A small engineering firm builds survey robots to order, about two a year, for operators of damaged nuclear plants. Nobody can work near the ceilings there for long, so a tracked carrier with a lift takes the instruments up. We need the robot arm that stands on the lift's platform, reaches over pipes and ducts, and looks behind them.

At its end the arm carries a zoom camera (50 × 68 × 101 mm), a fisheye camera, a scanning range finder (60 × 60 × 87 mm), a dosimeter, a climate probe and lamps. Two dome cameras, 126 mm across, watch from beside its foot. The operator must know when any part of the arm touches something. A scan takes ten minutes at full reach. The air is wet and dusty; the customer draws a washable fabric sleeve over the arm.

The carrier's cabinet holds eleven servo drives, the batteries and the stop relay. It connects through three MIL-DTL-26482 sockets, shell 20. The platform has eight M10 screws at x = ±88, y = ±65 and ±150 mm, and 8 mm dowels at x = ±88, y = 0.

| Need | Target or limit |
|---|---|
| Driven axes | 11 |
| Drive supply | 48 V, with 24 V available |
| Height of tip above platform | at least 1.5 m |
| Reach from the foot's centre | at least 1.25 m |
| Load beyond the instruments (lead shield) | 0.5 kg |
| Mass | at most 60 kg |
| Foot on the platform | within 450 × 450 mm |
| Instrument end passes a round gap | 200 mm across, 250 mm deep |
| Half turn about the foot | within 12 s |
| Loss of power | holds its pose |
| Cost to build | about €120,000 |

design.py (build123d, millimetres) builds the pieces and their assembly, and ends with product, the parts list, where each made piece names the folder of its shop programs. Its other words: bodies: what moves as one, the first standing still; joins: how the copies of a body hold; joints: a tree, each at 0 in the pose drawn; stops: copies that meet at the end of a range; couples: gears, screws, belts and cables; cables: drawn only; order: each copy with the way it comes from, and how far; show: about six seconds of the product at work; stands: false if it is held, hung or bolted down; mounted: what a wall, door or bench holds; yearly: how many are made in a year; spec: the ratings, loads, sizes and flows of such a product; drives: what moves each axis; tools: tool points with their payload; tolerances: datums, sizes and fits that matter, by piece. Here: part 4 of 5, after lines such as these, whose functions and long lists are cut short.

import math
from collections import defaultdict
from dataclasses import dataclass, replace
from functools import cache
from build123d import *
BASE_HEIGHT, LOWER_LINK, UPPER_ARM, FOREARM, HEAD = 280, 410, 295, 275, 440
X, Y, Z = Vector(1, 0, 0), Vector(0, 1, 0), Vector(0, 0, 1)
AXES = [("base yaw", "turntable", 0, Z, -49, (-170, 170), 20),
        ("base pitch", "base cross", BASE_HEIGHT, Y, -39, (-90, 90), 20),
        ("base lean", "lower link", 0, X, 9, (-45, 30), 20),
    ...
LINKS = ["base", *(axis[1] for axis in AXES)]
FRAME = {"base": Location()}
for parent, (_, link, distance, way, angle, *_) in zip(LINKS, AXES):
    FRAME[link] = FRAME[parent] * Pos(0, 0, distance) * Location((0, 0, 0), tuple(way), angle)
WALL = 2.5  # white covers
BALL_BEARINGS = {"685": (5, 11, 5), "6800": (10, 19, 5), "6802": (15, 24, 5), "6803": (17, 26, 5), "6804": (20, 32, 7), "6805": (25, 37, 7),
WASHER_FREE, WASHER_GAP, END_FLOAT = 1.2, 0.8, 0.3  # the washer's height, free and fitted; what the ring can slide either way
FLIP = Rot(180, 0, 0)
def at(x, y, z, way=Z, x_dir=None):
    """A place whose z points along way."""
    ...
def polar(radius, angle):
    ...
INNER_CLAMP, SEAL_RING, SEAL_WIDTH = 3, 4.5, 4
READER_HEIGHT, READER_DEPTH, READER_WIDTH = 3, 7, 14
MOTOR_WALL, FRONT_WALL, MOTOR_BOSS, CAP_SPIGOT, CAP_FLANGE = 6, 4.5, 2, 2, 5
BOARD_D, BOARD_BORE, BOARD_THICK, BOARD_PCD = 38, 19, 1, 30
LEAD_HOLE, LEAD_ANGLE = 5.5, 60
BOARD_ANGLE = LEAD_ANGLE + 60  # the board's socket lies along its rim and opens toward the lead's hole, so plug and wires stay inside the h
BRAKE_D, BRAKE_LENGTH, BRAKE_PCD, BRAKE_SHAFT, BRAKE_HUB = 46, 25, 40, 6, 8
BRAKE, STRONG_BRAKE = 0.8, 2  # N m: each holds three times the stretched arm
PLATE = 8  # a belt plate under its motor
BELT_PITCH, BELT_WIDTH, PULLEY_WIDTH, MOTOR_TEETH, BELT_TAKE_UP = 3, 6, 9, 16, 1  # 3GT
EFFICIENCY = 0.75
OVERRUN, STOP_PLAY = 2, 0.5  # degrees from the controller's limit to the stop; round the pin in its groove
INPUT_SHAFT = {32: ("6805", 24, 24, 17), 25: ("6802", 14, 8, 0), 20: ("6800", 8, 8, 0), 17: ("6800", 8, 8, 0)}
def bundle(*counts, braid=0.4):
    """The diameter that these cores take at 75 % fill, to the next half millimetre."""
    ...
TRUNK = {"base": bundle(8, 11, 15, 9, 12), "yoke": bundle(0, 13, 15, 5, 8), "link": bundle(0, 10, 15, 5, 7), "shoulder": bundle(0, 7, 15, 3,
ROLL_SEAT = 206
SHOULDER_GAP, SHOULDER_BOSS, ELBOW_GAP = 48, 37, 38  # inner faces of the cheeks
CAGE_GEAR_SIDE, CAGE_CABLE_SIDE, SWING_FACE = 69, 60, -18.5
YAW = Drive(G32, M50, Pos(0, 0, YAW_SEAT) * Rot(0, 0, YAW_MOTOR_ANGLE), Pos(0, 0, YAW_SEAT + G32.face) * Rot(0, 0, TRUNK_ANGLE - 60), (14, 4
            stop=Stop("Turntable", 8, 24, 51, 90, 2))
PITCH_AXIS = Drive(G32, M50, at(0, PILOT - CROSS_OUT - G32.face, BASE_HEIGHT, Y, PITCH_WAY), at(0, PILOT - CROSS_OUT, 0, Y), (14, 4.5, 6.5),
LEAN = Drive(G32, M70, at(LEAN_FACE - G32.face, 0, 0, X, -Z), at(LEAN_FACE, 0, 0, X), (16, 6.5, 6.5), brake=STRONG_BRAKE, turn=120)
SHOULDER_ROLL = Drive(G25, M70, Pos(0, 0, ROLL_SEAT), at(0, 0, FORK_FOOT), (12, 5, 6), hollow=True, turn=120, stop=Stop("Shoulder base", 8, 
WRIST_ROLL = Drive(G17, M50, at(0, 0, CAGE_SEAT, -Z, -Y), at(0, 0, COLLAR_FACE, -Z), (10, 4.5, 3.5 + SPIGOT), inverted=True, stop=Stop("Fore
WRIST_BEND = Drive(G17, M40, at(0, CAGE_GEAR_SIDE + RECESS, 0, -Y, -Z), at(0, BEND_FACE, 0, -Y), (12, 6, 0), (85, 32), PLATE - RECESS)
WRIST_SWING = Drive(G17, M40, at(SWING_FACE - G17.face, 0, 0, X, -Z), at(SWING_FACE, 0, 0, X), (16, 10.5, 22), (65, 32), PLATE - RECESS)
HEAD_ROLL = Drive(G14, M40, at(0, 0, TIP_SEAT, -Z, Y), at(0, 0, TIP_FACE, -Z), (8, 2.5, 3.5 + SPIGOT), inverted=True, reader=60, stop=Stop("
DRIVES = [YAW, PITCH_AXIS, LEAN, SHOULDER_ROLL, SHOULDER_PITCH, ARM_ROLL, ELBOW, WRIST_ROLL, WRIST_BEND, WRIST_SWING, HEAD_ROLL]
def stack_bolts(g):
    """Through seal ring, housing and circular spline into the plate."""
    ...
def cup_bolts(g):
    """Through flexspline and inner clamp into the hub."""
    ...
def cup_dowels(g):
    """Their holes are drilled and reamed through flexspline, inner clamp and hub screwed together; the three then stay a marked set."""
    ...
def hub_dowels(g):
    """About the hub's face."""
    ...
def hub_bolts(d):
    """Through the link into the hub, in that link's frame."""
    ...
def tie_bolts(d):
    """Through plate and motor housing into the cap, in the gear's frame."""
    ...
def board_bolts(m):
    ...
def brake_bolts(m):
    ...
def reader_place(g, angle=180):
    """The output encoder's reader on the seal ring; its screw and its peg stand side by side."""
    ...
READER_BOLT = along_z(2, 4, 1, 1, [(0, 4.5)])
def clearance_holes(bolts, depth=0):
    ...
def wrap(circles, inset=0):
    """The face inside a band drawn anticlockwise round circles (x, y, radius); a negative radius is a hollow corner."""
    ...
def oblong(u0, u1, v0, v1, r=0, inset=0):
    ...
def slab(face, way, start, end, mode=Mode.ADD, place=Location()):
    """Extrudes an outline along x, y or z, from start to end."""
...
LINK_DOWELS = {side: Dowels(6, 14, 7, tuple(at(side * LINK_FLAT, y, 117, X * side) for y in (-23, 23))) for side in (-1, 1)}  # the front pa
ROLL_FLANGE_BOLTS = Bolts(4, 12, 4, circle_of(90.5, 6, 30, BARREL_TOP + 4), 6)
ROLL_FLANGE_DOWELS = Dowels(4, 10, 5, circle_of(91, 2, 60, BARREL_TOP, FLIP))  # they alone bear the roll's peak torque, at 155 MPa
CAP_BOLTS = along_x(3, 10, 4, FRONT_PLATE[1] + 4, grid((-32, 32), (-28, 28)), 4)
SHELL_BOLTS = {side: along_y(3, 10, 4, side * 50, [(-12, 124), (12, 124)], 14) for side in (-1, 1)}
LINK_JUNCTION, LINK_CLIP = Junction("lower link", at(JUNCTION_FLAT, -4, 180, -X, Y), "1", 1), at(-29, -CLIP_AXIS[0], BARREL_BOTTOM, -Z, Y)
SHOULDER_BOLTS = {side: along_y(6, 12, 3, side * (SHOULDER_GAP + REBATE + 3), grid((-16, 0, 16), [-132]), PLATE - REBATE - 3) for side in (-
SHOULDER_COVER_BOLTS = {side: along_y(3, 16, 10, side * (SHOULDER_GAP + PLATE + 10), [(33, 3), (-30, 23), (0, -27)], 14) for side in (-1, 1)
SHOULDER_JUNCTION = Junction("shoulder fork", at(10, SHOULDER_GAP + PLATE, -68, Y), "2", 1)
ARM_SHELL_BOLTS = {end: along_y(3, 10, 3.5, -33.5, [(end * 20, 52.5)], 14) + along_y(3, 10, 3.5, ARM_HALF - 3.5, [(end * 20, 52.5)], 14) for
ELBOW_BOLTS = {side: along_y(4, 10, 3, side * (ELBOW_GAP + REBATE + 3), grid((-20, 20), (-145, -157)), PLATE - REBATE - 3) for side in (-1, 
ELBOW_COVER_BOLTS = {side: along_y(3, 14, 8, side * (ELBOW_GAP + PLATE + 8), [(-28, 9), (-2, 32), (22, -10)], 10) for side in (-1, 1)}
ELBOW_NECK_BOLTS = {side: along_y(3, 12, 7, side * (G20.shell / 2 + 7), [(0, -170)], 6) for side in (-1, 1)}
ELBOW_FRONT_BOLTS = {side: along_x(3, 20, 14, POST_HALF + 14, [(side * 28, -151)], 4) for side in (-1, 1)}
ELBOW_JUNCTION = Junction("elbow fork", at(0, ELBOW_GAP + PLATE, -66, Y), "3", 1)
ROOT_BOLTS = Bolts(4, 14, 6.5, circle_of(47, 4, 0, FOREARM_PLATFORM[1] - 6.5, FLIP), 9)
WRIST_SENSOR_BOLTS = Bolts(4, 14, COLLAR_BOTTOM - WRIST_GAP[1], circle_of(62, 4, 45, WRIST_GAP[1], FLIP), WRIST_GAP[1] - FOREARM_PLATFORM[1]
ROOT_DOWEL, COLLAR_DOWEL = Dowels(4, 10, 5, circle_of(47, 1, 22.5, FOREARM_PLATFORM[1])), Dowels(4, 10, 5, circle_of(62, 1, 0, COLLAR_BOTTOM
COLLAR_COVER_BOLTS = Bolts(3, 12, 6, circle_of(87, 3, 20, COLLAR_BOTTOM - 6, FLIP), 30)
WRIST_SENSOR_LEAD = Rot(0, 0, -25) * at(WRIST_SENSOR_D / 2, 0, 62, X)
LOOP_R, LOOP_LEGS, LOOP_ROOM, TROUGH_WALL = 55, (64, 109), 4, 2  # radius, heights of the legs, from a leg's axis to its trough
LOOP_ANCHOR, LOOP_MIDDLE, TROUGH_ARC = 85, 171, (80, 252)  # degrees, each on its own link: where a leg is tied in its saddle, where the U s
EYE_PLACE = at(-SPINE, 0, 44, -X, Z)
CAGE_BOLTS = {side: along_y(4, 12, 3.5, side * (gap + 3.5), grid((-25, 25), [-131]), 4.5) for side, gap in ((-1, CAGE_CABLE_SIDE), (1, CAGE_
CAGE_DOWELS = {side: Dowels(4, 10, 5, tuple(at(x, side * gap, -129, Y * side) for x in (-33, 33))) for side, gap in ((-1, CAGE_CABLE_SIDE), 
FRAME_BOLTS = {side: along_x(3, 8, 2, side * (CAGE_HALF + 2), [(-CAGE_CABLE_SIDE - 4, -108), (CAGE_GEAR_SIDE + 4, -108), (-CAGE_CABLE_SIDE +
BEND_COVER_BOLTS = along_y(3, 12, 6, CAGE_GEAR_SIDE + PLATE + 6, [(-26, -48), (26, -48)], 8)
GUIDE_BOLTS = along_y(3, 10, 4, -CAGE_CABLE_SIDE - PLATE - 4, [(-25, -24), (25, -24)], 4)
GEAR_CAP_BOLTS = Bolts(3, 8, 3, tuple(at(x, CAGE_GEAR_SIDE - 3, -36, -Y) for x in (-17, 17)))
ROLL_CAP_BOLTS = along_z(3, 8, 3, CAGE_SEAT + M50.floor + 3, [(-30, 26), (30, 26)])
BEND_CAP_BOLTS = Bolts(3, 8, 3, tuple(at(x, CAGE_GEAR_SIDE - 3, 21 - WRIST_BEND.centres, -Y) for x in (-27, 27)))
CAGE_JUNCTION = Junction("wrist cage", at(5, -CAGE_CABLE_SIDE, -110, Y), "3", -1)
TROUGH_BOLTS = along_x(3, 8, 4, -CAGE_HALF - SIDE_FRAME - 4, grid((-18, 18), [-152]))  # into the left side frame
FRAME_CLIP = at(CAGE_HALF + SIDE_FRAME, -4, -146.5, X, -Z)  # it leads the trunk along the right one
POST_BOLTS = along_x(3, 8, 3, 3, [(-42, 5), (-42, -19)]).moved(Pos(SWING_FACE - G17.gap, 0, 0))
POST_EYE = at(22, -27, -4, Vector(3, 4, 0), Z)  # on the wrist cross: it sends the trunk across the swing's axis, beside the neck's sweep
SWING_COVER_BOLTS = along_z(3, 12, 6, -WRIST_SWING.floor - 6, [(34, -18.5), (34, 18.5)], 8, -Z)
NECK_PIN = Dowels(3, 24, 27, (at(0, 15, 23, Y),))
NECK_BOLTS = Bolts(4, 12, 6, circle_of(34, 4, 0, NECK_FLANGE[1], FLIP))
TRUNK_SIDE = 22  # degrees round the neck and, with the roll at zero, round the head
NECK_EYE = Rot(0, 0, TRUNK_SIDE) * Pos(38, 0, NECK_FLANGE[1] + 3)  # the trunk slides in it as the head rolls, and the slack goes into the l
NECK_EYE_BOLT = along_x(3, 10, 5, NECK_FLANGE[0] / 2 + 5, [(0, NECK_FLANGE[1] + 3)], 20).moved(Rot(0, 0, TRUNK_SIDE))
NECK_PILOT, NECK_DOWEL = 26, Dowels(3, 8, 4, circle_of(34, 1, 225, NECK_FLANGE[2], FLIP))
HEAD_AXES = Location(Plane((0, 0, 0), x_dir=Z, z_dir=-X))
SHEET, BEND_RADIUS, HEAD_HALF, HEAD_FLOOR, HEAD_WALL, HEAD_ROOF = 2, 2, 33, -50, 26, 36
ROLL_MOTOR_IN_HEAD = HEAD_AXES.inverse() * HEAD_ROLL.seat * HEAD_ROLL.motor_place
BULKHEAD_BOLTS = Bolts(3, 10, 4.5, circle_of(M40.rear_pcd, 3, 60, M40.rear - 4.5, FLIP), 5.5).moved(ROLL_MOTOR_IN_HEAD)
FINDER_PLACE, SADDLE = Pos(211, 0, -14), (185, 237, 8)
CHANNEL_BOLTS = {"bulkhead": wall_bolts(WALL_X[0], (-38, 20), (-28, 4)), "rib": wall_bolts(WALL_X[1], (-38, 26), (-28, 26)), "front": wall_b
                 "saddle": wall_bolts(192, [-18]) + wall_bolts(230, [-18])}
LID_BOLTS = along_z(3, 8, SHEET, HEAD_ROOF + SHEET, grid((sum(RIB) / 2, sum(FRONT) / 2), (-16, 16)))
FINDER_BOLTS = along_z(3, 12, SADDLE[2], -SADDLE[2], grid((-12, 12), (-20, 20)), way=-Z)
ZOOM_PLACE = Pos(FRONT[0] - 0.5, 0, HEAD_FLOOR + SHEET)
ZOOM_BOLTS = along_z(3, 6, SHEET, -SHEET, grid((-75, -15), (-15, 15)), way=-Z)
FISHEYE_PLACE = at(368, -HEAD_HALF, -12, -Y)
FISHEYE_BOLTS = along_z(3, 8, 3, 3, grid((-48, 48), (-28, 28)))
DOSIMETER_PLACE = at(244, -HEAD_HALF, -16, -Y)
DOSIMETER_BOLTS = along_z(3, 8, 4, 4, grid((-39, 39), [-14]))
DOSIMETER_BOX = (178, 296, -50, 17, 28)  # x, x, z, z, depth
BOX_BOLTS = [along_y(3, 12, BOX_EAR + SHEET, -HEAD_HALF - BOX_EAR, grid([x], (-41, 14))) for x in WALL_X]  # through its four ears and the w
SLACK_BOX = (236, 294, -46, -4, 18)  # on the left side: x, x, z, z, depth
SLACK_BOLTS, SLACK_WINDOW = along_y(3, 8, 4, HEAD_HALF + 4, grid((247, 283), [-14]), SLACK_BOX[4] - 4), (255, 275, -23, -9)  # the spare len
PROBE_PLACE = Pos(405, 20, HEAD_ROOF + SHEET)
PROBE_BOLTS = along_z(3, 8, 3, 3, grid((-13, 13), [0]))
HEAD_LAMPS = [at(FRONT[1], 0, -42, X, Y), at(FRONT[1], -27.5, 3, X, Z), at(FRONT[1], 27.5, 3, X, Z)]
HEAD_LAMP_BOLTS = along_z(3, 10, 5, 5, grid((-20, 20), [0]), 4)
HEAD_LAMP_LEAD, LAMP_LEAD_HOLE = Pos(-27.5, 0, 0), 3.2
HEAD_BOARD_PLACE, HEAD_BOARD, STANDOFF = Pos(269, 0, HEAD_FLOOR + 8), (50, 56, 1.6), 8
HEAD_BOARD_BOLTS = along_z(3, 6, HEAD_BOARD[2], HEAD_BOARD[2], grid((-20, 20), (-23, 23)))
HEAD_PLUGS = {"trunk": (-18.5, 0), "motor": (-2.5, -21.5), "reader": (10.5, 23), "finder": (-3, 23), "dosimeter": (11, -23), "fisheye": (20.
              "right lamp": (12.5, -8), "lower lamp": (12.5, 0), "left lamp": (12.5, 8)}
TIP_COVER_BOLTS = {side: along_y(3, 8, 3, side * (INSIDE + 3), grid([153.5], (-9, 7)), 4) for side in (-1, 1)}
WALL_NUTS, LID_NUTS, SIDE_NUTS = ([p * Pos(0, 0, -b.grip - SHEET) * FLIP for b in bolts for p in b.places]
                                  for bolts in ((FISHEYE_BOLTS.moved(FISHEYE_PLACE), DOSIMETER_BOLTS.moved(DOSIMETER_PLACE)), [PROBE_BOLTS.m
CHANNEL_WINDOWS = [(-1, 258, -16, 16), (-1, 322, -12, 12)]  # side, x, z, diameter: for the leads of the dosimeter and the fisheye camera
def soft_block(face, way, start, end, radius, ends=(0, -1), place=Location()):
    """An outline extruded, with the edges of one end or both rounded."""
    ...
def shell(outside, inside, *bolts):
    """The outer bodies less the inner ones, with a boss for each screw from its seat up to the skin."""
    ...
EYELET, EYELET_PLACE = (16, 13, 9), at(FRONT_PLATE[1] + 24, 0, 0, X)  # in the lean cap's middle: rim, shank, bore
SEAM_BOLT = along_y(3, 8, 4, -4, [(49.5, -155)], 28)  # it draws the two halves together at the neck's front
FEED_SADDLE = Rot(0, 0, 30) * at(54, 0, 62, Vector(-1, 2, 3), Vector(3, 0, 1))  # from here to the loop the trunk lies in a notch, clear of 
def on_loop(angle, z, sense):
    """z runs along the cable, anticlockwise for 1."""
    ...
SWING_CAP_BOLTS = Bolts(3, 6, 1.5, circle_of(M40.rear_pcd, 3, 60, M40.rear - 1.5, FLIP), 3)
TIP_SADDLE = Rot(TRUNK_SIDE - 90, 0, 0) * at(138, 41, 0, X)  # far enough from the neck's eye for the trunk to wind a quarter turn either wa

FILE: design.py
def make_dosimeter_box():
    x0, x1, z0, z1, deep = DOSIMETER_BOX
    with BuildPart() as box:
        for bolts, end in zip(BOX_BOLTS, (x0 + 2, x1 - 2)):
            for ear in (p.position for p in bolts.places):
                slab(wrap([(ear.X, ear.Z, 4), (end, ear.Z, 4)]), Y, -HEAD_HALF, ear.Y)
        shell([soft_block(oblong(x0, x1, z0, z1, 3), Y, -HEAD_HALF, -HEAD_HALF - deep, 2.5, [-1])], [soft_block(oblong(x0, x1, z0, z1, 3, WALL), Y, 1 - HEAD_HALF, WALL - HEAD_HALF - deep, 0.4, [-1])])
        for bolts in BOX_BOLTS:
            clearance_holes(bolts)
    return box.part


def make_slack_box():
    *plan, deep = SLACK_BOX
    with BuildPart() as box:
        shell([soft_block(oblong(*plan, 3), Y, HEAD_HALF, HEAD_HALF + deep, 2.5, [-1])], [soft_block(oblong(*plan, 3, WALL), Y, HEAD_HALF - 1, HEAD_HALF + deep - WALL, 0.4, [-1])], SLACK_BOLTS)
    return box.part


# ---------------------------------------------------------------- where each copy goes, and in what order
PLACES, BODIES, JOINS, JOINTS, STOPS, COUPLES, MOTORS = defaultdict(list), defaultdict(list), [], [], [], [], []


def copy_of(piece, body, place):
    PLACES[piece].append(place)
    BODIES[body].append(name := f"{piece}-{len(PLACES[piece])}")
    return name


def put(piece, body, place, way, travel=40, join=None):
    """A step of the order: one copy comes to its place from that way of its own frame. join: (step or copy, how)."""
    step = {"put": [copy_of(piece, body, place)], "from": tuple(heading(place, way)), "travel": travel}
    if join:
        JOINS.append([first(step), first(join[0]), join[1]])
    return step


def round_about(step, frame, *moves):
    """The same step with several straight moves, from its place outward."""
    return {"put": step["put"], "path": [tuple((frame * Pos(move)).position - frame.position) for move in moves]}


def first(step):
    return step if isinstance(step, str) else step["put"][0]


def fit(piece, link, way, travel=40, place=Location(), join=None):
    return put(piece, link, FRAME[link] * place, way, travel, join)


def screws(bolts, body, frame=None, travel=0):
    """One step for each way that these screws point."""
    steps = {}
    for p in bolts.moved(FRAME[body] if frame is None else frame).places:
        way = tuple(round(c, 5) for c in heading(p))
        steps.setdefault(way, {"put": [], "from": way, "travel": travel or bolts.length + bolts.sink + 1})["put"].append(copy_of(f"Screw M{bolts.m}x{bolts.length:g}", body, p))
    return list(steps.values())


def pressed(dowels, body, host, frame=None):
    """One step for dowels that point one way."""
    places = [p * Pos(0, 0, -dowels.sunk) for p in dowels.moved(FRAME[body] if frame is None else frame).places]
    names = [copy_of(f"Dowel {dowels.d}x{dowels.length}", body, p) for p in places]
    JOINS.extend([name, first(host), "press"] for name in names)
    return {"put": names, "from": tuple(heading(places[0])), "travel": dowels.sunk + 1}


def bearing(name, inner, outer, place, way, travel=12):
    step = put(f"{name} inner ring", inner, place, way, travel)
    step["put"].append(copy_of(f"{name} outer ring", outer, place))
    return step


def seated(step, shaft, housing=None, inner="press"):
    """Without a housing to be bonded in, the outer ring floats."""
    JOINS.append([step["put"][0], first(shaft), inner])
    if housing:
        JOINS.append([step["put"][1], first(housing), "glue"])
    return step


def group(name, steps, frame, way, travel):
    """Built aside, then brought in."""
    return [{"group": name, "steps": steps}, {"put": [f"@{name}"], "from": tuple(heading(frame, way)), "travel": travel}]


def hinge(name, on, moves, place, **more):
    JOINTS.append({"name": name, "type": "hinge", "on": on, "moves": moves, "at": tuple(place.position), "axis": tuple(heading(place)), **more})


def motor(name, d, case, place):
    """The motor of one axis; gives its steps, those of its brake, and its stator, rotor and shaft."""
    m, spin = d.motor, f"{name} rotor"
    size, width, (front, rear), braking = f"{m.od:g}", BALL_BEARINGS[m.bearings[1]][2], (f"Bearing {race}" for race in m.bearings), []
    housing = put(f"Motor housing {size}", case, place, Z)
    stator = put(f"Stator {size}", case, place * Pos(0, 0, m.front), -Z, m.length, (housing, "glue"))
    shaft = put(f"Motor shaft {size}" + " braked" * bool(d.brake) + " hollow" * (d.hollow and not d.belt), spin, place, Z)
    rotor = put(f"Rotor {size}", spin, place * Pos(0, 0, m.front - m.stack), -Z, m.length, (shaft, "glue"))
    magnet = put("Encoder magnet", spin, place * Pos(0, 0, m.board + BOARD_THICK + 0.5), -Z, 20, (shaft, "glue"))
    cap = [put(f"Motor cap {size}", case, place, Z), put(f"Wave washer {m.bearings[1]}", case, place * Pos(0, 0, m.shoulder - width - WASHER_GAP / 2), Z, 10),
           seated(bearing(rear, spin, case, place * Pos(0, 0, m.shoulder - width), Z), shaft), put("Encoder board", case, place * Pos(0, 0, m.board) * Rot(0, 0, BOARD_ANGLE), Z, 5), *screws(board_bolts(m), case, place)]
    steps = [housing, put("Lead bush", case, place * lead_place(m) * Pos(0, 0, -MOTOR_WALL), Z, 8, (housing, "press")), seated(bearing(front, spin, case, place * Pos(0, 0, -FRONT_WALL), -Z, m.length), shaft, housing), stator,
             *group(f"{name} armature", [shaft, rotor, magnet], place, -Z, m.length + m.nose + m.stub[1]), *group(f"{name} motor cap", cap, place, -Z, 20)]
    if d.brake:
        behind = place * Pos(0, 0, m.rear) * FLIP
        kind = "Strong brake" if d.brake == STRONG_BRAKE else "Brake"
        brake = put(f"{kind} body", case, behind, Z, 20)
        brake["put"].append(disc_name := copy_of(f"{kind} rotor", spin, behind))
        JOINS.append([disc_name, first(shaft), "glue"])
        braking = [brake, *screws(brake_bolts(m), case, place)]
    return steps, braking, first(stator), first(rotor), first(shaft)

def drive(number, plate, closed_by=None):
    """One axis, built on its plate. closed_by is the link's own piece where that holds the seal; the steps then come in three lists: up to the output, closing, brake."""
    d, (name, link, _, way, angle, (low, high), speed), parent = DRIVES[number - 1], AXES[number - 1], LINKS[number - 1]
    g, m, size = d.gear, d.motor, d.gear.size
    case, out = (link, parent) if d.inverted else (parent, link)
    seat, hub = FRAME[case] * d.seat, FRAME[out] * d.hub * Pos(0, 0, -g.face)
    place, spin = seat * d.motor_place * Rot(0, 0, d.turn), f"{name} rotor"
    fast = f"{name} input" if d.belt else spin
    motor_steps, braking, stator, rotor, shaft = motor(name, d, case, place)
    steps = [*group(f"{name} motor", motor_steps, place, -Z, m.nose + m.stub[1] + 2), *screws(tie_bolts(d), case, seat)]
    if d.outboard:
        steps = [put("Motor bridge", case, seat, Z), *steps]
    hub_step = put(f"Output hub {size}", out, hub, Z)
    if d.belt:
        small, shaft = put(f"Pulley {MOTOR_TEETH}", spin, place * Pos(0, 0, m.nose), Z, PULLEY_WIDTH + 1, (shaft, "glue")), put(f"Input shaft {size}", fast, seat, Z, 30)
    generator = put(f"Wave generator {size}" + " hollow" * (d in (YAW, PITCH_AXIS, SHOULDER_ROLL)), fast, seat * Rot(0, 0, 0 if d.belt else d.turn), Z, g.cup + 8 if d.belt else 16, (shaft, "glue"))
    if d.belt:
        # Both bearings are pressed on to the input shaft aside, by their inner rings; their outer rings slip into plate and hub.
        race, pulley_z = INPUT_SHAFT[size][0], -d.floor - 0.5 - PULLEY_WIDTH
        inlet = [shaft, seated(bearing(f"Bearing {race}", fast, case, seat * Pos(0, 0, -BALL_BEARINGS[race][2]), -Z, d.floor + PULLEY_WIDTH + 2), shaft, plate), generator,
                 seated(bearing(f"Bearing {g.tail}", fast, out, hub * Pos(0, 0, g.spigot), Z), shaft)]
        large = put(f"Pulley {d.belt[1]}", fast, seat * Pos(0, 0, pulley_z), -Z, PULLEY_WIDTH + 1, (shaft, "glue"))
        # Endless: hooked over the motor's pulley, slid on to the driven one, then tensioned in the motor's slots
        belt = {"put": [copy_of(f"Belt {d.belt[0] * BELT_PITCH}", case, seat * Pos(0, 0, pulley_z + PULLEY_WIDTH / 2))], "in_place": "wound"}
        steps = [*group(f"{name} input shaft", inlet, seat, Z, d.floor + PULLEY_WIDTH + 4), large,
                 *([belt, *group(f"{name} motor bridge", [*steps, small], seat, -Z, 30), *screws(BRIDGE_BOLTS, case, seat)] if d.outboard else [*steps, small, belt])]
        hinge(fast, case, fast, seat)
        COUPLES.append({"follows": spin, "drive": fast, "between": [first(small), first(large)], "belt": first(belt)})
    else:
        steps.append(generator)
        if d.hollow:
            steps.append(put("Tube seal", fast, seat * Pos(0, 0, TUBE_SEAL_SEAT + TUBE_SEAL[2]) * FLIP, -Z, 6, (generator, "press")))
    # The round flexspline is meshed with the circular spline aside, in sight; the wave generator goes in last, turning slowly, as the output comes on.
    housing = put(f"Gear housing {size}", case, seat, -Z, g.top)
    output = [hub_step, pressed(cup_dowels(g), out, hub_step, hub), seated(bearing(f"Crossed roller {size}", out, case, seat * Pos(0, 0, g.seat), -Z, 25), hub_step, housing, "glue"), housing,
              put(f"Inner clamp {size}", out, hub, -Z, g.seat), cup := put(f"Flexspline {size}", out, hub, -Z, g.cup), *screws(cup_bolts(g), out, hub), put(f"Circular spline {size}", case, seat, -Z, g.width + 2)]
    if d.belt:
        output.insert(1, put(f"Wave washer {g.tail}", out, hub * Pos(0, 0, g.spigot + BALL_BEARINGS[g.tail][2] + WASHER_GAP / 2), -Z, 10))
    elif g.tail and not d.hollow:
        output.append(put(f"Hub plug {BALL_BEARINGS[g.tail][1]}", out, hub * Pos(0, 0, g.spigot + WASHER_GAP), -Z, g.cup, (hub_step, "press")))
    if d.stop:
        output.append(pin := pressed(d.stop_pin, case, housing, seat))
        STOPS.extend({"joint": name, "at": end - angle, "between": [first(pin), f"{d.stop.piece}-1"]} for end in (low - OVERRUN, high + OVERRUN))
    steps = [plate, *steps, *group(f"{name} output", output, seat, Z, g.cup + 10)]
    ring = closed_by or put(f"Seal ring {size}", case, seat * Rot(0, 0, d.reader - 180), Z, 14)
    reader = seat * reader_place(g, d.reader)
    closing = [put(f"Shaft seal {size}", case, seat * Pos(0, 0, g.ring_top - SEAL_WIDTH), Z, 12, (ring, "press")), *screws(stack_bolts(g), case, seat),
               put(f"Encoder ring {size}", out, hub * Pos(0, 0, g.ring_top + 0.5), Z, 8, (hub_step, "glue")), put("Encoder reader", case, reader, Z, 6), *screws(READER_BOLT, case, reader),
               pressed(hub_dowels(g), out, hub_step, hub * Pos(0, 0, g.face))]
    if d.hollow:
        closing += [tube := put(f"Cable tube {size}", out, hub, Z, 115, (hub_step, "glue")), put(f"Tube ferrule {size}", out, hub * Pos(0, 0, tube_foot(d)), -Z, FERRULE[1] + 1, (tube, "glue"))]
    if d is SHOULDER_ROLL:
        closing.append(put("Hub bush", out, hub * Pos(0, 0, g.face - HUB_BUSH), Z, 8, (hub_step, "press")))
    sense = heading(seat).dot(heading(FRAME[link], way)) * (-1 if d.inverted else 1)
    hinge(name, parent, link, FRAME[link] * at(0, 0, 0, way), range=[low - angle, high - angle])
    hinge(spin, case, spin, Location(Plane(place.position, z_dir=heading(seat))))
    COUPLES.insert(0, {"follows": fast, "drive": name, "ratio": -g.ratio * round(sense), "between": [first(generator), first(cup)], "unit": True})
    gain = g.ratio * (d.belt[1] / MOTOR_TEETH if d.belt else 1) * EFFICIENCY
    MOTORS.append({"joint": name, "by": [stator, rotor], "rated": round(min(g.torque[0], m.torque[0] * gain), 1), "peak": round(min(g.torque[1], m.torque[1] * gain), 1), "speed": speed, "brake": bool(d.brake)})
    return (steps, closing, braking) if closed_by else [*steps, ring, *closing, *braking]


def on_hub(number, travel=0):
    d = DRIVES[number - 1]
    return screws(hub_bolts(d), LINKS[number - d.inverted], travel=travel)


def junction(j):
    sockets = [fit("Lead socket" + " heavy" * (size == HEAVY), j.link, Vector(0, -j.mouths, 0), 10, place) for place, (_, size) in zip(j.sockets, j.bays)]
    return [*sockets, fit(f"Lead clamp {j.kind}", j.link, Z, 15, j.place), *screws(j.bolts, j.link)]


def clip(link, place):
    return [fit("Cable clip", link, Z, 10, place), *screws(CLIP_BOLT.moved(place), link)]


def idle_side(cheek, link, child, housing, place, bolts, trunnion="Trunnion", race="6806", more=()):
    """Closes a fork: the bearing into its housing on the inner link, then the cheek with its trunnion. place lies on the cheek's inner face and looks inward."""
    world = FRAME[link] * place
    plate = fit(cheek, link, Z)
    pivot = put(trunnion, link, world, Z, 15, (plate, "press"))
    liner = [put("Trunnion liner", link, world * Pos(0, 0, -PLATE), Z, 18, (pivot, "glue"))] if race == "6806" else []
    return [seated(bearing(f"Bearing {race}", link, child, world * Pos(0, 0, 1), -Z), pivot, f"{housing}-1", "glue"), *group(cheek, [plate, pivot, *liner, *more], world, -Z, 15), *screws(bolts, link)]


def halves(name, link, *bolts):
    return [step for side, word in ((-1, "right"), (1, "left")) for step in (fit(f"{name} {word}", link, Y * side, 70), *(s for b in bolts for s in screws(b[side], link)))]


def base_steps():
    steps = [plate := fit("Base plate", "base", Z)]
    for turn in (Rot(0, 0, 0), Rot(0, 0, 180)):
        for side, word in ((1, "right"), (-1, "left")):
            steps += [fit(f"Corner block {word}", "base", Z, 30, turn), *screws(mirrored(BLOCK_BOLTS, side).moved(turn), "base")]
        steps += [fit("Edge strip", "base", Y, 20, turn), *screws(STRIP_BOLTS.moved(turn), "base")]
    for place in SOCKET_PLACES:
        steps += [fit("Base socket", "base", Z, 15, place), *screws(SOCKET_BOLTS.moved(place), "base")]
    foot = fit("Drum foot", "base", Z, 25)
    return steps + [pressed(SENSOR_DOWELS, "base", plate), fit("Base force sensor", "base", Z), *screws(SENSOR_BOLTS, "base"), *group("drum foot", [foot, pressed(DRUM_DOWELS, "base", foot)], FRAME["base"], Z, 25),
                    *group("yaw drive", drive(1, fit("Yaw plate", "base", Z)), FRAME["base"], Z, 40),
                    fit("Drum", "base", Z, 70), *screws(DRUM_BOLTS, "base"), fit("Yaw lead guard", "base", Z, 25), *screws(YAW_GUARD_BOLTS, "base"),
                    fit("Yaw belt guard", "base", X, 100, YAW.seat), *screws(BELT_GUARD_BOLTS.moved(YAW.seat), "base"),
                    fit("Inertial sensor", "base", Z, 20, INERTIAL_PLACE), *screws(INERTIAL_BOLTS.moved(INERTIAL_PLACE), "base")]


def camera_beam(side, word):
    return [fit(f"Camera beam {word}", "turntable", Y * side, 20), *screws(beam_bolts(side), "turntable")]


def camera_steps(side, word):
    link = "turntable"
    dome = fit("Dome camera body", link, Z, 20, Pos(DOMES[side]))
    dome["put"].append(copy_of("Dome camera bubble", link, FRAME[link] * Pos(DOMES[side])))
    steps = [fit("Gusset", link, X * side, 10, gusset_place(side)), *screws(gusset_bolts(side), link), fit(f"Camera tray {word}", link, Z, 10), *screws(tray_bolts(side), link), dome, *screws(DOME_BOLTS.moved(Pos(DOMES[side])), link, travel=50)]
    for place in lamp_places(side):
        lamp = fit("Flood lamp body", link, Z, 10, place)
        lamp["put"].append(copy_of("Flood lamp hood", link, FRAME[link] * place))
        steps += [lamp, *screws(LAMP_BOLTS.moved(place), link)]
    return steps


def yoke_steps():
    table, cross = "turntable", "base cross"
    disc_step = fit("Turntable", table, Z, 50)
    steps = [*group("turntable", [disc_step, *(pressed(YOKE_DOWELS[side], table, disc_step) for side in (-1, 1))], FRAME[table], Z, 50), *on_hub(1)]
    for turn in (Rot(0, 0, 0), Rot(0, 0, 180)):
        steps += [fit("Turntable rim", table, Z, 20, turn), *screws(RIM_BOLTS.moved(turn), table)]
    cheek, hub = fit("Yoke drive cheek", table, Y, 14), fit("Base cross", cross, Y, 10)
    pitch, pitch_closing, pitch_brake = drive(2, fit("Pitch plate", table, Z, place=PITCH_AXIS.seat), cheek)
    lean, lean_closing, lean_brake = drive(3, fit("Lean flange", cross, Z, place=LEAN.seat), hub)
    lean += [fit("Lean bell", cross, -Z, 65, LEAN.seat), *screws(BELL_BOLTS.moved(LEAN.seat), cross)]
    aside = [*pitch, cheek, *pitch_closing, *pitch_brake, *camera_beam(-1, "right"), *junction(CAMERA_JUNCTION), hub, *on_hub(2), *group("lean drive", lean, FRAME[cross], -X, 100), *lean_closing, *lower_link_steps(), *lean_brake]
    built, brought = group("pitch and lean drives", aside, FRAME[table], Z, 60)
    steps += [built, round_about(brought, FRAME[table], Y * -10, Z * 60), *screws(YOKE_BOLTS[-1], table),
              round_about(fit("Yaw motor cover", "base", Z), YAW.seat, Z * 24, X * 80), round_about(*screws(YAW_COVER_BOLTS, "base"), YAW.seat, Z * 16, X * 60),
              *idle_side("Yoke idle cheek", table, cross, "Base cross", at(0, YOKE_IN, BASE_HEIGHT, -Y), YOKE_BOLTS[1], "Yoke trunnion", "6810", [*junction(YOKE_JUNCTION), *camera_beam(1, "left")]),
              fit("Pitch cover", table, -Z, 160, PITCH_AXIS.seat), *screws(PITCH_COVER_BOLTS.moved(PITCH_AXIS.seat), table)]
    return steps


def lower_link_steps():
    link = "lower link"
    barrel_step, cap = fit("Link barrel", link, -Z, 60), fit("Lean cap", link, X, 10)
    roll = drive(4, flange := fit("Roll flange", link, Z))
    roll[6:6] = [barrel_step, *screws(ROLL_FLANGE_BOLTS, link), *(pressed(LINK_DOWELS[side], link, barrel_step) for side in (-1, 1)), *junction(LINK_JUNCTION), *clip(link, LINK_CLIP)]
    roll.insert(1, pressed(ROLL_FLANGE_DOWELS, link, flange))
    rear = [plate := fit("Link rear plate", link, Z), seated(bearing("Bearing 6810", "base cross", link, FRAME[link] * at(REAR_PLATE, 0, 0, -X), -Z), "Lean bell-1", plate, "glue")]
    return [fit("Link front plate", link, X, 10), *on_hub(3), *group("shoulder roll drive", roll, FRAME[link], -X, 30), *screws(LINK_BOLTS[1], link), *group("link rear plate", rear, FRAME[link], -X, 40),
            *screws(LINK_BOLTS[-1], link), cap, *screws(CAP_BOLTS, link), fit("Cap eyelet", link, Z, 6, EYELET_PLACE, (cap, "glue"))]


def shoulder_steps():
    fork, arm, elbow = "shoulder fork", "upper arm", "elbow fork"
    upper = [*drive(6, fit("Elbow base", elbow, Z)), fit("Upper arm root", arm, -Z, 10), *on_hub(6),
             *(step for end, word in ((-1, "back"), (1, "front")) for step in (fit(f"Arm shell {word}", arm, X * end, 70), *screws(ARM_SHELL_BOLTS[end], arm)))]
    return [base := fit("Shoulder base", fork, Z, 10), *on_hub(4), fit("Shoulder liner", fork, Z, 12, SHOULDER_ROLL.hub, (base, "glue")),
            *group("shoulder pitch drive", drive(5, fit("Shoulder drive cheek", fork, Z)), FRAME[fork], -Y, 80), *screws(SHOULDER_BOLTS[-1], fork),
            *group("upper arm", upper, FRAME[fork], Y, 70), *on_hub(5, 45), *idle_side("Shoulder idle cheek", fork, arm, "Upper arm root", at(0, SHOULDER_GAP, 0, -Y), SHOULDER_BOLTS[1]), *junction(SHOULDER_JUNCTION)]


def elbow_steps():
    elbow, arm, cage = "elbow fork", "forearm", "wrist cage"
    base, collar, root = fit("Cage base", cage, Z), fit("Forearm collar", arm, -Z), fit("Forearm root", arm, -Z)
    roll = drive(8, base)
    roll[1:1] = [pressed(CAGE_DOWELS[side], cage, base) for side in (-1, 1)]
    fore = [*roll, fit("Roll motor cap", cage, Z, 50), *screws(ROLL_CAP_BOLTS, cage), *group("forearm collar", [collar, pressed(COLLAR_DOWEL, arm, collar)], FRAME[arm], -Z, 35), *on_hub(8),
            fit("Wrist force sensor", arm, -Z, 10), *screws(WRIST_SENSOR_BOLTS, arm), fit("Collar cover", arm, -Z, 35), *screws(COLLAR_COVER_BOLTS, arm),
            *group("forearm root", [root, pressed(ROOT_DOWEL, arm, root)], FRAME[arm], -Z, 10), *screws(ROOT_BOLTS, arm), fit("Lifting eye", arm, Z, 15, EYE_PLACE)]
    return [*group("elbow drive", drive(7, fit("Elbow drive cheek", elbow, Z)), FRAME[elbow], -Y, 80), *screws(ELBOW_BOLTS[-1], elbow), *group("forearm", fore, FRAME[elbow], Y, 60), *on_hub(7, 45),
            *idle_side("Elbow idle cheek", elbow, arm, "Forearm root", at(0, ELBOW_GAP, 0, -Y), ELBOW_BOLTS[1]), *junction(ELBOW_JUNCTION)]


def head_steps():
    link, frame = "head", FRAME["head"] * HEAD_AXES
    part = lambda piece, way, travel=20, place=Location(), join=None: put(piece, link, frame * place, way, travel, join)
    held = lambda bolts, place=Location(): screws(bolts, link, frame * place)
    channel = part("Head channel", Z)
    fisheye = part("Fisheye camera plate", Z, 10, FISHEYE_PLACE)
    fisheye["put"] += [copy_of(f"Fisheye camera {word}", link, frame * FISHEYE_PLACE) for word in ("lens", "window")]
    finder = [part("Finder saddle", Z), part("Range finder", Z, 10, FINDER_PLACE), *held(FINDER_BOLTS, FINDER_PLACE)]
    nuts = lambda places, sheet: [part("Clinch nut", Z, 5, place, (sheet, "press")) for place in places]  # nuts and standoffs are clinched: the sheet flows into their grooves
    lid, side = part("Head lid", Z), part("Head side", Y)
    box = [channel, *nuts(WALL_NUTS, channel), *(part("Standoff", -Z, 12, Pos(p.position.X, p.position.Y, HEAD_FLOOR), (channel, "press")) for p in HEAD_BOARD_BOLTS.moved(HEAD_BOARD_PLACE).places),
           part("Head board", Z, 80, HEAD_BOARD_PLACE), *held(HEAD_BOARD_BOLTS, HEAD_BOARD_PLACE), part("Head rib", Z, 85),
           part("Zoom camera", Z, 85, ZOOM_PLACE), *held(ZOOM_BOLTS, ZOOM_PLACE), front := part("Head front", X), *group("range finder", finder, frame, Z, 50), *group("head side", [side, *nuts(SIDE_NUTS, side)], frame, Y, 20),
           *held(CHANNEL_BOLTS["rib"] + CHANNEL_BOLTS["front"] + CHANNEL_BOLTS["saddle"]), *group("head lid", [lid, *nuts(LID_NUTS, lid)], frame, Z, 10), *held(LID_BOLTS),
           part("Climate probe", Z, 10, PROBE_PLACE), *held(PROBE_BOLTS, PROBE_PLACE), fisheye, *held(FISHEYE_BOLTS, FISHEYE_PLACE),
           *(step for place in HEAD_LAMPS for step in (part("Lamp lead bush", -Z, 10, place * HEAD_LAMP_LEAD * FLIP, (front, "press")), part("Head lamp", Z, 10, place), *held(HEAD_LAMP_BOLTS, place)))]
    bulkhead = [plate := part("Head bulkhead", X), pressed(CAP_DOWEL, link, plate, frame * ROLL_MOTOR_IN_HEAD)]
    return [*drive(11, fit("Tip motor flange", link, Z, place=HEAD_ROLL.seat)), *group("head bulkhead", bulkhead, frame, X, 30), *held(BULKHEAD_BOLTS), *group("sensor box", box, frame, X, 20), *held(CHANNEL_BOLTS["bulkhead"]),
            part("Dosimeter", Z, 10, DOSIMETER_PLACE), *held(DOSIMETER_BOLTS, DOSIMETER_PLACE), part("Dosimeter box", -Y, 30), *held(BOX_BOLTS[0] + BOX_BOLTS[1]), part("Slack box", Y), *held(SLACK_BOLTS),
            part("Tip cover", -X, 90), *held(TIP_COVER_BOLTS[-1] + TIP_COVER_BOLTS[1])]


TROUGH_WAY = Vector(*polar(1, sum(TROUGH_ARC) / 2))


def wrist_steps():
    cage, cross, neck = "wrist cage", "wrist cross", "neck"
    hub = fit("Wrist cross", cross, -Y, 10)
    swing, swing_closing, _ = drive(10, fit("Swing plate", cross, Z, place=WRIST_SWING.seat), hub)
    case = WRIST_SWING.seat * WRIST_SWING.motor_place
    swing += [fit("Swing motor cap", cross, -Z, 35, case), *screws(SWING_CAP_BOLTS.moved(case), cross)]
    tube, flange = fit("Neck", neck, -Z, 10), fit("Tip flange", neck, -Z)
    tip = [*head_steps(), *group("tip flange", [flange, pressed(NECK_DOWEL, neck, flange)], FRAME[neck], -Z, 10), *on_hub(11), tube, *screws(NECK_BOLTS, neck), fit("Neck eye", neck, Vector(*polar(1, TRUNK_SIDE)), 10), *screws(NECK_EYE_BOLT, neck),
           root := fit("Neck root", neck, -Z, 20, join=(tube, "glue")), fit("Cross pin", neck, Z, 26, NECK_PIN.places[0] * Pos(0, 0, -NECK_PIN.sunk), (root, "press"))]
    aside = [*drive(9, fit("Cage drive cheek", cage, Z)), fit("Bend gear cap", cage, -Y), *screws(GEAR_CAP_BOLTS, cage), fit("Bend motor cap", cage, -Y), *screws(BEND_CAP_BOLTS, cage),
             *group("wrist cross", [hub, *group("wrist swing drive", swing, FRAME[cross], -X, 60), *swing_closing], FRAME[cross], -Y, 10), *on_hub(9),
             fit("Trunk post", cross, X, 60), *screws(POST_BOLTS, cross),
             fit("Swing cover", cross, -Z, 15, WRIST_SWING.seat), *screws(SWING_COVER_BOLTS.moved(WRIST_SWING.seat), cross), fit("Bend cover", cage, -Z, 15, WRIST_BEND.seat), *screws(BEND_COVER_BOLTS, cage)]
    built, brought = group("wrist drives", aside, FRAME[cage], Z, 60)
    return [built, round_about(brought, FRAME[cage], Y * 6, Z * 60), *screws(CAGE_BOLTS[1], cage), *group("head", tip, FRAME[neck], X, 60), *on_hub(10),
            *idle_side("Cage cable cheek", cage, cross, "Wrist cross", at(0, -CAGE_CABLE_SIDE, 0, Y), CAGE_BOLTS[-1], more=junction(CAGE_JUNCTION)), fit("Cable guide", cage, -Y, 10), *screws(GUIDE_BOLTS, cage),
            *(step for side, word in ((-1, "left"), (1, "right")) for step in (fit(f"Side frame {word}", cage, X * side, 10), *screws(FRAME_BOLTS[side], cage))),
            fit("Loop trough", cage, TROUGH_WAY, 70, Pos(0, 0, -FOREARM)), *screws(TROUGH_BOLTS, cage), *clip(cage, FRAME_CLIP)]


def cover_steps():
    link, fork = "lower link", "shoulder fork"
    right, left = fit("Shoulder cover right", fork, -Y, 70), fit("Shoulder cover left", fork, Y)
    insert = fit("Insert", fork, Z, 6, SEAM_BOLT.places[0] * Pos(0, 0, -SEAM_BOLT.grip), (left, "press"))
    return [*halves("Link shell", link, SHELL_BOLTS, {side: bolts.moved(SHOULDER_ROLL.seat) for side, bolts in SHELL_TOP_BOLTS.items()}),
            right, *screws(SHOULDER_COVER_BOLTS[-1], fork), *group("left shoulder cover", [left, insert], FRAME[fork], Y, 70), *screws(SHOULDER_COVER_BOLTS[1], fork), *screws(SEAM_BOLT, fork),
            *halves("Elbow cover", "elbow fork", ELBOW_COVER_BOLTS, ELBOW_NECK_BOLTS, ELBOW_FRONT_BOLTS)]


ORDER = [*base_steps(), *yoke_steps(), *shoulder_steps(), *elbow_steps(), *wrist_steps(), *cover_steps(), *camera_steps(-1, "right"), *camera_steps(1, "left")]


def copies(piece, shape):
    return [place * shape for place in PLACES[piece]]


# ---------------------------------------------------------------- cables
def on(link, place):
    return FRAME[link] * place


def aimed(link, point, way):
    return on(link, Location(Plane(point, z_dir=way)))


def drive_end(number, part):
    """Where a lead meets the motor's board, the brake's coil or the output encoder's reader."""
    d = DRIVES[number - 1]
    m, case = d.motor, d.motor_place * Rot(0, 0, d.turn)
    ends = {"motor": case * lead_place(m) * Pos(0, 0, (BOARD_D - m.shell) / 2), "brake": case * Rot(0, 0, LEAD_ANGLE) * at(BRAKE_D / 2, 0, m.rear - BRAKE_LENGTH + 7, X),
            "reader": reader_place(d.gear, d.reader) * at(READER_DEPTH / 2, -2, READER_HEIGHT / 2 + 0.3, X)}
    return on(LINKS[number - 1 + d.inverted], d.seat * ends[part])


def head_plug(name):
    """The trunk's plug lies along the board; the others stand on it."""
    return on("head", HEAD_AXES * HEAD_BOARD_PLACE * Pos(*HEAD_PLUGS[name], HEAD_BOARD[2]) * (at(0, 0, 3, -X) if name == "trunk" else Location()))


def bay(j, side):
    """On the trunk's axis in a clamp, looking out of one side."""
    return on(j.link, j.place * at(0, 0, TRUNK_BAY / 2, Y * side))


def plug(j, k):
    return on(j.link, j.sockets[k] * Pos(0, 0, SOCKET_LENGTH / 2 - SOCKET_MOUTH))


def contacts(j, k):
    """The back of a socket, where its cores come from the trunk."""
    return on(j.link, j.sockets[k] * Pos(0, 0, -SOCKET_LENGTH / 2) * FLIP)


def before(gate, gap=3):
    return gate * Pos(0, 0, -gap) * FLIP


def after(gate, gap=3):
    return gate * Pos(0, 0, gap)


def run(link, start, end, out=0, back=0, *corners):
    """A cable's stretch on one link: straight out of both ends, then round the corners in arcs as wide as the legs allow."""
    points = [start.position, *((start * Pos(0, 0, out)).position for _ in range(out > 0)), *((FRAME[link] * Pos(c)).position for c in corners),
              *((end * Pos(0, 0, back)).position for _ in range(back > 0)), end.position]
    legs = [b - a for a, b in zip(points, points[1:])]
    ways = [leg.normalized() for leg in legs]
    halves = [0, *(math.tan(math.radians(u.get_angle(v)) / 2) for u, v in zip(ways, ways[1:])), 0]
    room = [leg.length / (a + b + 1e-3) for leg, a, b in zip(legs, halves, halves[1:])]
    marks = [(points[0], ways[0])]
    for corner, u, v, half_turn, radius in zip(points[1:], ways, ways[1:], halves[1:], map(min, room, room[1:])):
        middle = [(corner + (v - u).normalized() * radius * (math.hypot(1, half_turn) - 1), (u + v).normalized())] if half_turn > 0.45 else []
        marks += [(corner - u * radius * half_turn, u), *middle, (corner + v * radius * half_turn, v)]
    marks.append((points[-1], ways[-1]))
    inner = [mark for earlier, mark in zip(marks, marks[1:-1]) if min((mark[0] - earlier[0]).length, (mark[0] - points[-1]).length) > 2]
    return [[link, tuple(p), tuple(way)] for p, way in (marks[0], *inner, marks[-1])]


def tail(j, k):
    """A socket's cores leave the trunk at the clamp, and come round to its back in a loop."""
    x, size = j.bays[k]
    d, away, beyond, reach, height = TAILS[size]
    corners = [(j.place * Pos(u, -j.mouths * reach, height)).position for u in (-math.copysign(away, x), x + math.copysign(beyond, x))]
    return cable(d, run(j.link, bay(j, -j.mouths), contacts(j, k), 8, 2, *corners))


def clipped(link, place, along):
    """On the cable's axis in a clip, looking out of one side."""
    return on(link, place * at(CLIP_AXIS[0], 0, CLIP_AXIS[1], Y * along))


def rolling_loop():
    """Out round the collar and back in a U, which rolls as the wrist turns."""
    (low, high), roll = LOOP_LEGS, AXES[DRIVES.index(WRIST_ROLL)][4]
    bend, far = (high - low) / 2, LOOP_MIDDLE + roll / 2
    out_leg = [on_loop(LOOP_ANCHOR + (far - LOOP_ANCHOR) * k / 3, low, 1) for k in (1, 2, 3)]
    turn = [on_loop(far + math.degrees(out / LOOP_R), low + bend - down, 1) * Rot(a, 0, 0) for a in (45, 90, 135, 180) for down, out in [polar(bend, a)]]
    back_leg = [on_loop(far + (LOOP_ANCHOR + roll - far) * k / 3, high, -1) for k in (1, 2)]
    return [[link, tuple(p.position), tuple(heading(p))] for link, places in (("forearm", out_leg + turn), ("wrist cage", back_leg)) for p in (on("forearm", place) for place in places)]


def cable(d, *runs):
    """Between two runs it hangs free, or twists on the joint's axis."""
    return {"d": d, "finish": "black rubber", "through": [mark for stretch in runs for mark in stretch]}

POWER_BUNDLE, SIGNAL_BUNDLE = bundle(6, 9, 15, 8, 0), bundle(2, 2, 0, 1, 12)
BRANCH, HEAVY_LEAD, LEAD = 6, 4, 3.5  # a motor's lead holds three phases and its encoder's four cores
# The heavy loops come back in line with their sockets: the yaw motor's cover passes close under that of the base pitch
TAILS = {LIGHT: (2.5, 5, 5, 28, 7), HEAVY: (3.5, 26, 0, 38, 7)}  # by socket: diameter; the loop's swing away from the socket and beyond it, its reach and height
JUNCTIONS = [YOKE_JUNCTION, CAMERA_JUNCTION, LINK_JUNCTION, SHOULDER_JUNCTION, ELBOW_JUNCTION, CAGE_JUNCTION]
POWER_SOCKET, SIGNAL_SOCKET, BASE_SOCKET = (place * Pos(0, 0, -SOCKET_DEPTH) * FLIP for place in SOCKET_PLACES)
# forks: where bundles join the trunk or leave it
BASE_FORK, YAW_FORK, LINK_FORK = aimed("base", (0, 70, 14), -Y), aimed("turntable", (0, 0, 145), Z), aimed("lower link", (0, 0, 126), Z)
# gates: where a cable crosses a joint
YAW_GATE, ROLL_GATE = aimed("base", (0, 0, 100), Z), aimed("lower link", (0, 0, ROLL_SEAT), Z)
PITCH_GATES = [aimed("turntable", (x, YOKE_OUT - 2, BASE_HEIGHT + z), (0, -1, 0.5)) for x, z in ((-5, 0), (0, 2), (4, 0))]
SHOULDER_GATE = aimed("shoulder fork", (-1, SHOULDER_GAP, 1), (0.55, -1, 0.1))
ELBOW_GATES = [aimed("elbow fork", (x, ELBOW_GAP, z), (0.6, -1, 0.2)) for x, z in ((-1, 2), (1, -4))]
BEND_GATES = [aimed("wrist cage", (x, -CAGE_CABLE_SIDE, z), (0, 1, 0.3)) for x, z in ((5, -1), (-3, 2), (-4, -3))]
CHEEK_RUN = run("wrist cage", bay(CAGE_JUNCTION, -1), before(BEND_GATES[0]), 13, 10, (5, -56, -92), (5, -84, -24))
CROSS_RUN = run("wrist cross", after(on("wrist cross", POST_EYE)), aimed("wrist cross", (51, 24, 10), (0.15, -0.45, -0.9)), 5, 29)
TIES = [CHEEK_RUN[4], CROSS_RUN[2], CROSS_RUN[4]]  # round the trunk: over the cable cheek, and in the loop beside the neck
ORDER += [{"put": [copy_of("Cable tie", link, Location(Plane(point, z_dir=way)))], "in_place": "tied"} for link, point, way in TIES]

# Supply: the carrier's cabinet holds the batteries, a fuse for each rail, eleven drivers, the brake outputs and the stop relay; all reach the arm through the three base sockets, whose shells bond the frame.
#   48 V, 33 A at peak: eight drivers, each limited to the current of its gear's peak torque: base lean 7.3 A, base yaw and base pitch 5.2 (AWG 20); arm roll 3.8, shoulder pitch 3.7, shoulder roll 3.5 (AWG 22);
#     wrist roll 2.5, elbow 1.9 (AWG 24). Base pitch and base lean have the heavy lead sockets, with 10 A a phase; base yaw has none, and the other five stay under the light sockets' 4 A
#   24 V, 7.5 A at peak: three drivers: head roll 2.7 A, wrist bend and wrist swing 2.4 (AWG 24)
#   24 V, 1.3 A: four brakes (base pitch, base lean, shoulder pitch, elbow; AWG 26), with two release routes
#   12 V, 5 A: two force sensors, inertial sensor, two dome cameras, four flood lamps, and the head board, which feeds the range finder, both cameras and three lamps (AWG 20 to the yoke, then 22)
#   5 V, 2 A: eleven motor encoders and eleven output readers, on a pair of their own (AWG 22); the head board's regulator feeds the dosimeter and the climate probe
# Encoders and readers answer the drivers on four RS-485 buses, each a screened pair: base yaw; axes 2 to 4; axes 5 to 7 with the wrist's force sensor; axes 8 to 11
# Power socket, 39 of 41 ways: 30 phases, 8 for the brakes, the frame's bond
# Signal socket, 29 ways: 12 pairs (3 encoder buses, 4 for the dome cameras, 5 for the head's sensors), 12 V and 5 V with their returns, the screens
# Base socket, 18 ways: the yaw's 3 phases, its bus and 5 V, the base force sensor, the inertial sensor, the screens
# Stop: the drivers first bring the arm to rest. The stop relay then cuts both drive rails and the brakes', so the brakes close, and its resting contacts short the phases of the seven unbraked motors,
#   as they do when the power fails; an unbraked axis under load then sinks by a few degrees a second, a turning one no further than its stop pin
# The trunk is one harness, uncut from the base sockets to the head board; the leads of readers, cameras, lamps and the wrist's force sensor are its branches
# Cores are threaded through the joints with their crimped contacts only, and then pushed into their housings. Plugs, and the ties that hold the leads inside the links, aren't drawn
CABLES = [
    cable(POWER_BUNDLE, run("base", POWER_SOCKET, before(BASE_FORK, 0), 22, 22)),  # power bundle
    cable(SIGNAL_BUNDLE, run("base", SIGNAL_SOCKET, before(BASE_FORK, 0), 22, 22)),  # signal bundle
    cable(TRUNK["base"], run("base", BASE_FORK, before(YAW_GATE, 45), 70, 1),
          run("turntable", after(YAW_GATE, 35), before(YAW_FORK, 0))),  # trunk, up the yaw axis
    cable(TRUNK["yoke"], run("turntable", YAW_FORK, bay(YOKE_JUNCTION, 1), 52, 66)),  # trunk, to the yoke
    cable(TRUNK["yoke"], run("turntable", bay(YOKE_JUNCTION, -1), aimed("turntable", (-14, 106, BASE_HEIGHT + 8), (1, -0.2, -0.3)), 40, 12),
          run("base cross", aimed("base cross", (-44, 113, 47), (-0.8, -0.1, 0.55)), aimed("base cross", (-84, 76, 72), (0.15, 1, -0.15)), 20, 20),
          run("lower link", aimed("lower link", (-82, 14, 91), (0.6, -0.8, 0.25)), clipped("lower link", LINK_CLIP, -1), 17, 8)),  # trunk, yoke to lower link
    cable(TRUNK["link"], run("lower link", clipped("lower link", LINK_CLIP, 1), before(ROLL_GATE, 70), 28, 10),
          run("shoulder fork", after(ROLL_GATE, 38), bay(SHOULDER_JUNCTION, 1), 44, 41, (5, 30, -116))),  # trunk, lower link to shoulder
    cable(TRUNK["shoulder"], run("shoulder fork", bay(SHOULDER_JUNCTION, -1), before(SHOULDER_GATE, 1), 14, 21, (-11, 72, -35)),
          run("upper arm", after(SHOULDER_GATE, 1), aimed("upper arm", (43, -12, 96), (0, -0.45, -1)), 16, 19, (41, 28, 36)),
          run("elbow fork", aimed("elbow fork", (42, 0, -168), Z), bay(ELBOW_JUNCTION, 1), 38, 58)),  # trunk, shoulder to elbow
    cable(TRUNK["elbow"], run("elbow fork", bay(ELBOW_JUNCTION, -1), before(ELBOW_GATES[0], 1), 6, 20, (-11, 55, -25)),
          run("forearm", after(ELBOW_GATES[0], 1), before(on("forearm", FEED_SADDLE)), 17, 12, (15, 23, 27), (43, 23, 25)),
          run("forearm", on("forearm", FEED_SADDLE), on("forearm", on_loop(LOOP_ANCHOR, LOOP_LEGS[0], -1)), 7, 12, (29, 37, 73)),
          rolling_loop(),
          run("wrist cage", on("wrist cage", on_loop(LOOP_ANCHOR, LOOP_LEGS[1] - FOREARM, -1)), after(clipped("wrist cage", FRAME_CLIP, 1), 1), 8, 13, (52, 29, -164)),
          run("wrist cage", after(clipped("wrist cage", FRAME_CLIP, -1), 1), bay(CAGE_JUNCTION, 1), 11, 29, (47, -37, -166), (20, -64, -160))),  # trunk, elbow to wrist cage
    cable(TRUNK["cage"], CHEEK_RUN, run("wrist cross", after(BEND_GATES[0]), before(on("wrist cross", POST_EYE)), 7), CROSS_RUN,
          run("neck", after(on("neck", NECK_EYE), -2), before(on("neck", NECK_EYE), -2)),
          run("head", aimed("head", (36, -7, 104), (0.2, 0.85, 0.45)), before(on("head", HEAD_AXES * TIP_SADDLE), 2), 6, 10),
          run("head", after(on("head", HEAD_AXES * TIP_SADDLE), 2), head_plug("trunk"), 8, 2, (40, 13, 165))),  # trunk, wrist cage to head board
    *(tail(j, k) for j in JUNCTIONS for k in range(len(j.bays))),  # trunk to the lead sockets
    cable(HEAVY_LEAD, run("base", BASE_SOCKET * Pos(-4, 4, 0), drive_end(1, "motor"), 2, 23, (-149, 32, 29), (-153, 14, 54), (-171, -48, 95), (-141, -95, 130))),  # base yaw motor
    cable(2, run("base", BASE_SOCKET * Pos(4, 4, 0), drive_end(1, "reader"), 2, 4, (-149, 121, 21), (-162, 19, 10), (-124, 16, 120), (-77, -24, 109), (-55, -21, 111), (-55, -22, 168))),  # base yaw reader
    cable(4, run("base", BASE_SOCKET * Pos(-4, -4, 0), on("base", Rot(0, 0, 160) * at(SENSOR_D / 2, 0, 68, X)), 16, 5, (-158, 25, 30), (-149, 25, 54))),  # base force sensor
    cable(3, run("base", BASE_SOCKET * Pos(4, -4, 0), on("base", INERTIAL_PLACE * at(0, INERTIAL_SIZE[1] / 2, 7, Y)), 8, 3, (-144, 107, 25), (-146, 22, 37), (-152, 18, 63), (-8, 77, 102), (49, 65, 108))),  # inertial sensor
    cable(BRANCH, run("turntable", YAW_FORK, bay(CAMERA_JUNCTION, 1), 31, 22, (-12, -73, 190), (2, -83, 195))),  # branch to the pitch drive and the right camera
    cable(HEAVY_LEAD, run("turntable", plug(CAMERA_JUNCTION, 0), drive_end(2, "motor"), 10, 54, (-68, -140, 198))),  # base pitch motor
    cable(2.5, run("turntable", plug(CAMERA_JUNCTION, 1), drive_end(2, "brake"), 12, 21, (-46, -176, 203))),  # base pitch brake
    cable(2, run("turntable", bay(CAMERA_JUNCTION, -1), drive_end(2, "reader"), 27, 6, (60, -73, 280))),  # base pitch reader
    cable(3, run("turntable", bay(CAMERA_JUNCTION, -1), on("turntable", dome_lead(-1)), 12, 10)),  # right dome camera
    cable(2.5, run("turntable", bay(CAMERA_JUNCTION, -1), on("turntable", lamp_places(-1)[0] * at(0, -LAMP_LENGTH / 2, 12, -Y)), 11, 8, (78, -161, 208), (175, -287, 210))),  # right front lamp
    cable(2.5, run("turntable", bay(CAMERA_JUNCTION, -1), on("turntable", lamp_places(-1)[1] * at(0, -LAMP_LENGTH / 2, 12, -Y)), 15, 5)),  # right rear lamp
    cable(HEAVY_LEAD, run("turntable", plug(YOKE_JUNCTION, 0), before(PITCH_GATES[0]), 5, 9),
          run("base cross", after(PITCH_GATES[0]), drive_end(3, "motor"), 8, 25, (-8, 64, 12), (-26, 54, 25), (-30, 51, 28), (-43, 26, 45), (-52, 9, 56))),  # base lean motor
    cable(2.5, run("turntable", plug(YOKE_JUNCTION, 1), before(PITCH_GATES[1]), 16, 29),
          run("base cross", after(PITCH_GATES[1]), drive_end(3, "brake"), 18, 13, (-97, 61, 4))),  # base lean brake
    cable(2, run("turntable", bay(YOKE_JUNCTION, -1), before(PITCH_GATES[2]), 4, 4),
          run("base cross", after(PITCH_GATES[2]), drive_end(3, "reader"), 8, 5, (14, 85, 20), (30, 94, 48), (51, 29, 57))),  # base lean reader
    cable(3, run("turntable", bay(YOKE_JUNCTION, 1), on("turntable", dome_lead(1)), 16, 5, (2, 147, 218))),  # left dome camera
    cable(2.5, run("turntable", bay(YOKE_JUNCTION, 1), on("turntable", lamp_places(1)[0] * at(0, LAMP_LENGTH / 2, 12, Y)), 17, 16, (65, 232, 225))),  # left front lamp
    cable(2.5, run("turntable", bay(YOKE_JUNCTION, 1), on("turntable", lamp_places(1)[1] * at(0, -LAMP_LENGTH / 2, 12, -Y)), 26, 9, (-57, 247, 248))),  # left rear lamp
    cable(4, run("lower link", LINK_FORK, bay(LINK_JUNCTION, 1), 10, 2, (-29, -2, 143), (-44, -3, 147), (-53, -4, 161))),  # branch to the shoulder roll drive
    cable(LEAD, run("lower link", plug(LINK_JUNCTION, 0), drive_end(4, "motor"), 6, 34, (-71, 33, 147), (-90, -17, 157))),  # shoulder roll motor
    cable(2, run("lower link", bay(LINK_JUNCTION, -1), drive_end(4, "reader"), 1, 8, (-52, -3, 210), (-48, -1, 235), (-48, 1, 254))),  # shoulder roll reader
    cable(LEAD, run("shoulder fork", plug(SHOULDER_JUNCTION, 1), drive_end(5, "motor"), 7, 20, (17, 55, -91), (36, -4, -110))),  # shoulder pitch motor
    cable(2.5, run("shoulder fork", plug(SHOULDER_JUNCTION, 0), drive_end(5, "brake"), 49, 11)),  # shoulder pitch brake
    cable(2, run("shoulder fork", bay(SHOULDER_JUNCTION, 1), drive_end(5, "reader"), 10, 8, (8, 74, -73), (7, 62, -16), (5, 56, -2), (2, 39, -8), (2, 24, -41))),  # shoulder pitch reader
    cable(LEAD, run("elbow fork", plug(ELBOW_JUNCTION, 2), drive_end(6, "motor"), 11, 14, (11, 41, -98), (25, 29, -112), (51, -9, -139))),  # arm roll motor
    cable(LEAD, run("elbow fork", plug(ELBOW_JUNCTION, 1), drive_end(7, "motor"), 8, 13, (-6, 47, -84), (31, 28, -109), (39, -1, -123))),  # elbow motor
    cable(2.5, run("elbow fork", plug(ELBOW_JUNCTION, 0), drive_end(7, "brake"), 30, 10, (39, 19, -81))),  # elbow brake
    cable(2, run("elbow fork", bay(ELBOW_JUNCTION, 1), drive_end(6, "reader"), 14, 3, (33, 23, -139), (41, 5, -234))),  # arm roll reader
    cable(2, run("elbow fork", bay(ELBOW_JUNCTION, 1), drive_end(7, "reader"), 11, 2, (1, 41, -90))),  # elbow reader
    cable(3, run("elbow fork", bay(ELBOW_JUNCTION, -1), before(ELBOW_GATES[1]), 1, 11),
          run("forearm", after(ELBOW_GATES[1]), on("forearm", WRIST_SENSOR_LEAD), 8, 21, (27, 22, 20), (47, -14, 46))),  # wrist force sensor
    cable(LEAD, run("wrist cage", plug(CAGE_JUNCTION, 2), drive_end(8, "motor"), 43, 27, (-36, -31, -95))),  # wrist roll motor
    cable(LEAD, run("wrist cage", plug(CAGE_JUNCTION, 0), drive_end(9, "motor"), 43, 24, (-71, 5, -110))),  # wrist bend motor
    cable(LEAD, run("wrist cage", plug(CAGE_JUNCTION, 1), before(BEND_GATES[1]), 6, 7, (-9, -77, -56)),
          run("wrist cross", after(BEND_GATES[1]), drive_end(10, "motor"), 9, 19, (-11, -27, -4), (-21, -39, -66))),  # wrist swing motor
    cable(2, run("wrist cage", bay(CAGE_JUNCTION, 1), drive_end(8, "reader"), 3, 0, (14, -44, -125), (30, -24, -142), (30, -24, -172), (37, 15, -182), (16, 30, -190))),  # wrist roll reader
    cable(2, run("wrist cage", bay(CAGE_JUNCTION, -1), drive_end(9, "reader"), 4, 4, (29, -27, -31), (24, 30, -6), (11, 39, 38))),  # wrist bend reader
    cable(2, run("wrist cage", bay(CAGE_JUNCTION, -1), before(BEND_GATES[2]), 12, 6, (-16, -73, -28)),
          run("wrist cross", after(BEND_GATES[2]), drive_end(10, "reader"), 2, 17)),  # wrist swing reader
    cable(LEAD, run("head", head_plug("motor"), drive_end(11, "motor"), 11, 17, (31, 0, 207), (32, 14, 168))),  # head roll motor
    cable(2, run("head", head_plug("reader"), drive_end(11, "reader"), 7, 2, (37, 19, 170), (36, 23, 144), (29, 18, 82))),  # head roll reader
    cable(4, run("head", head_plug("finder"), on("head", HEAD_AXES * FINDER_PLACE * at(30, 14, 20, X)), 3, 9, (29, 27, 265))),  # range finder
    cable(4, run("head", head_plug("zoom"), on("head", HEAD_AXES * ZOOM_PLACE * at(-90, 0, 40, -X)), 8, 4)),  # zoom camera
    cable(3, run("head", head_plug("fisheye"), on("head", HEAD_AXES * at(CHANNEL_WINDOWS[1][1], -HEAD_HALF, CHANNEL_WINDOWS[1][2], Y)), 6, 7)),  # fisheye camera
    cable(2.5, run("head", head_plug("dosimeter"), on("head", HEAD_AXES * DOSIMETER_PLACE * at(14, 0, 4, -Z)), 8, 7)),  # dosimeter
    cable(2, run("head", head_plug("probe"), on("head", HEAD_AXES * PROBE_PLACE * at(-9, 6, 4, -X)), 7, 89, (19, 15, 291), (-37, 23, 293), (-41, 24, 296))),  # climate probe
    cable(2, run("head", head_plug("lower lamp"), on("head", HEAD_AXES * HEAD_LAMPS[0] * HEAD_LAMP_LEAD * FLIP), 8, 101)),  # lower head lamp
    cable(2, run("head", head_plug("right lamp"), on("head", HEAD_AXES * HEAD_LAMPS[1] * HEAD_LAMP_LEAD * FLIP), 4, 6, (28, -11, 297), (26, -29, 332))),  # right head lamp
    cable(2, run("head", head_plug("left lamp"), on("head", HEAD_AXES * HEAD_LAMPS[2] * HEAD_LAMP_LEAD * FLIP), 13, 1, (23, 29, 340))),  # left head lamp
]
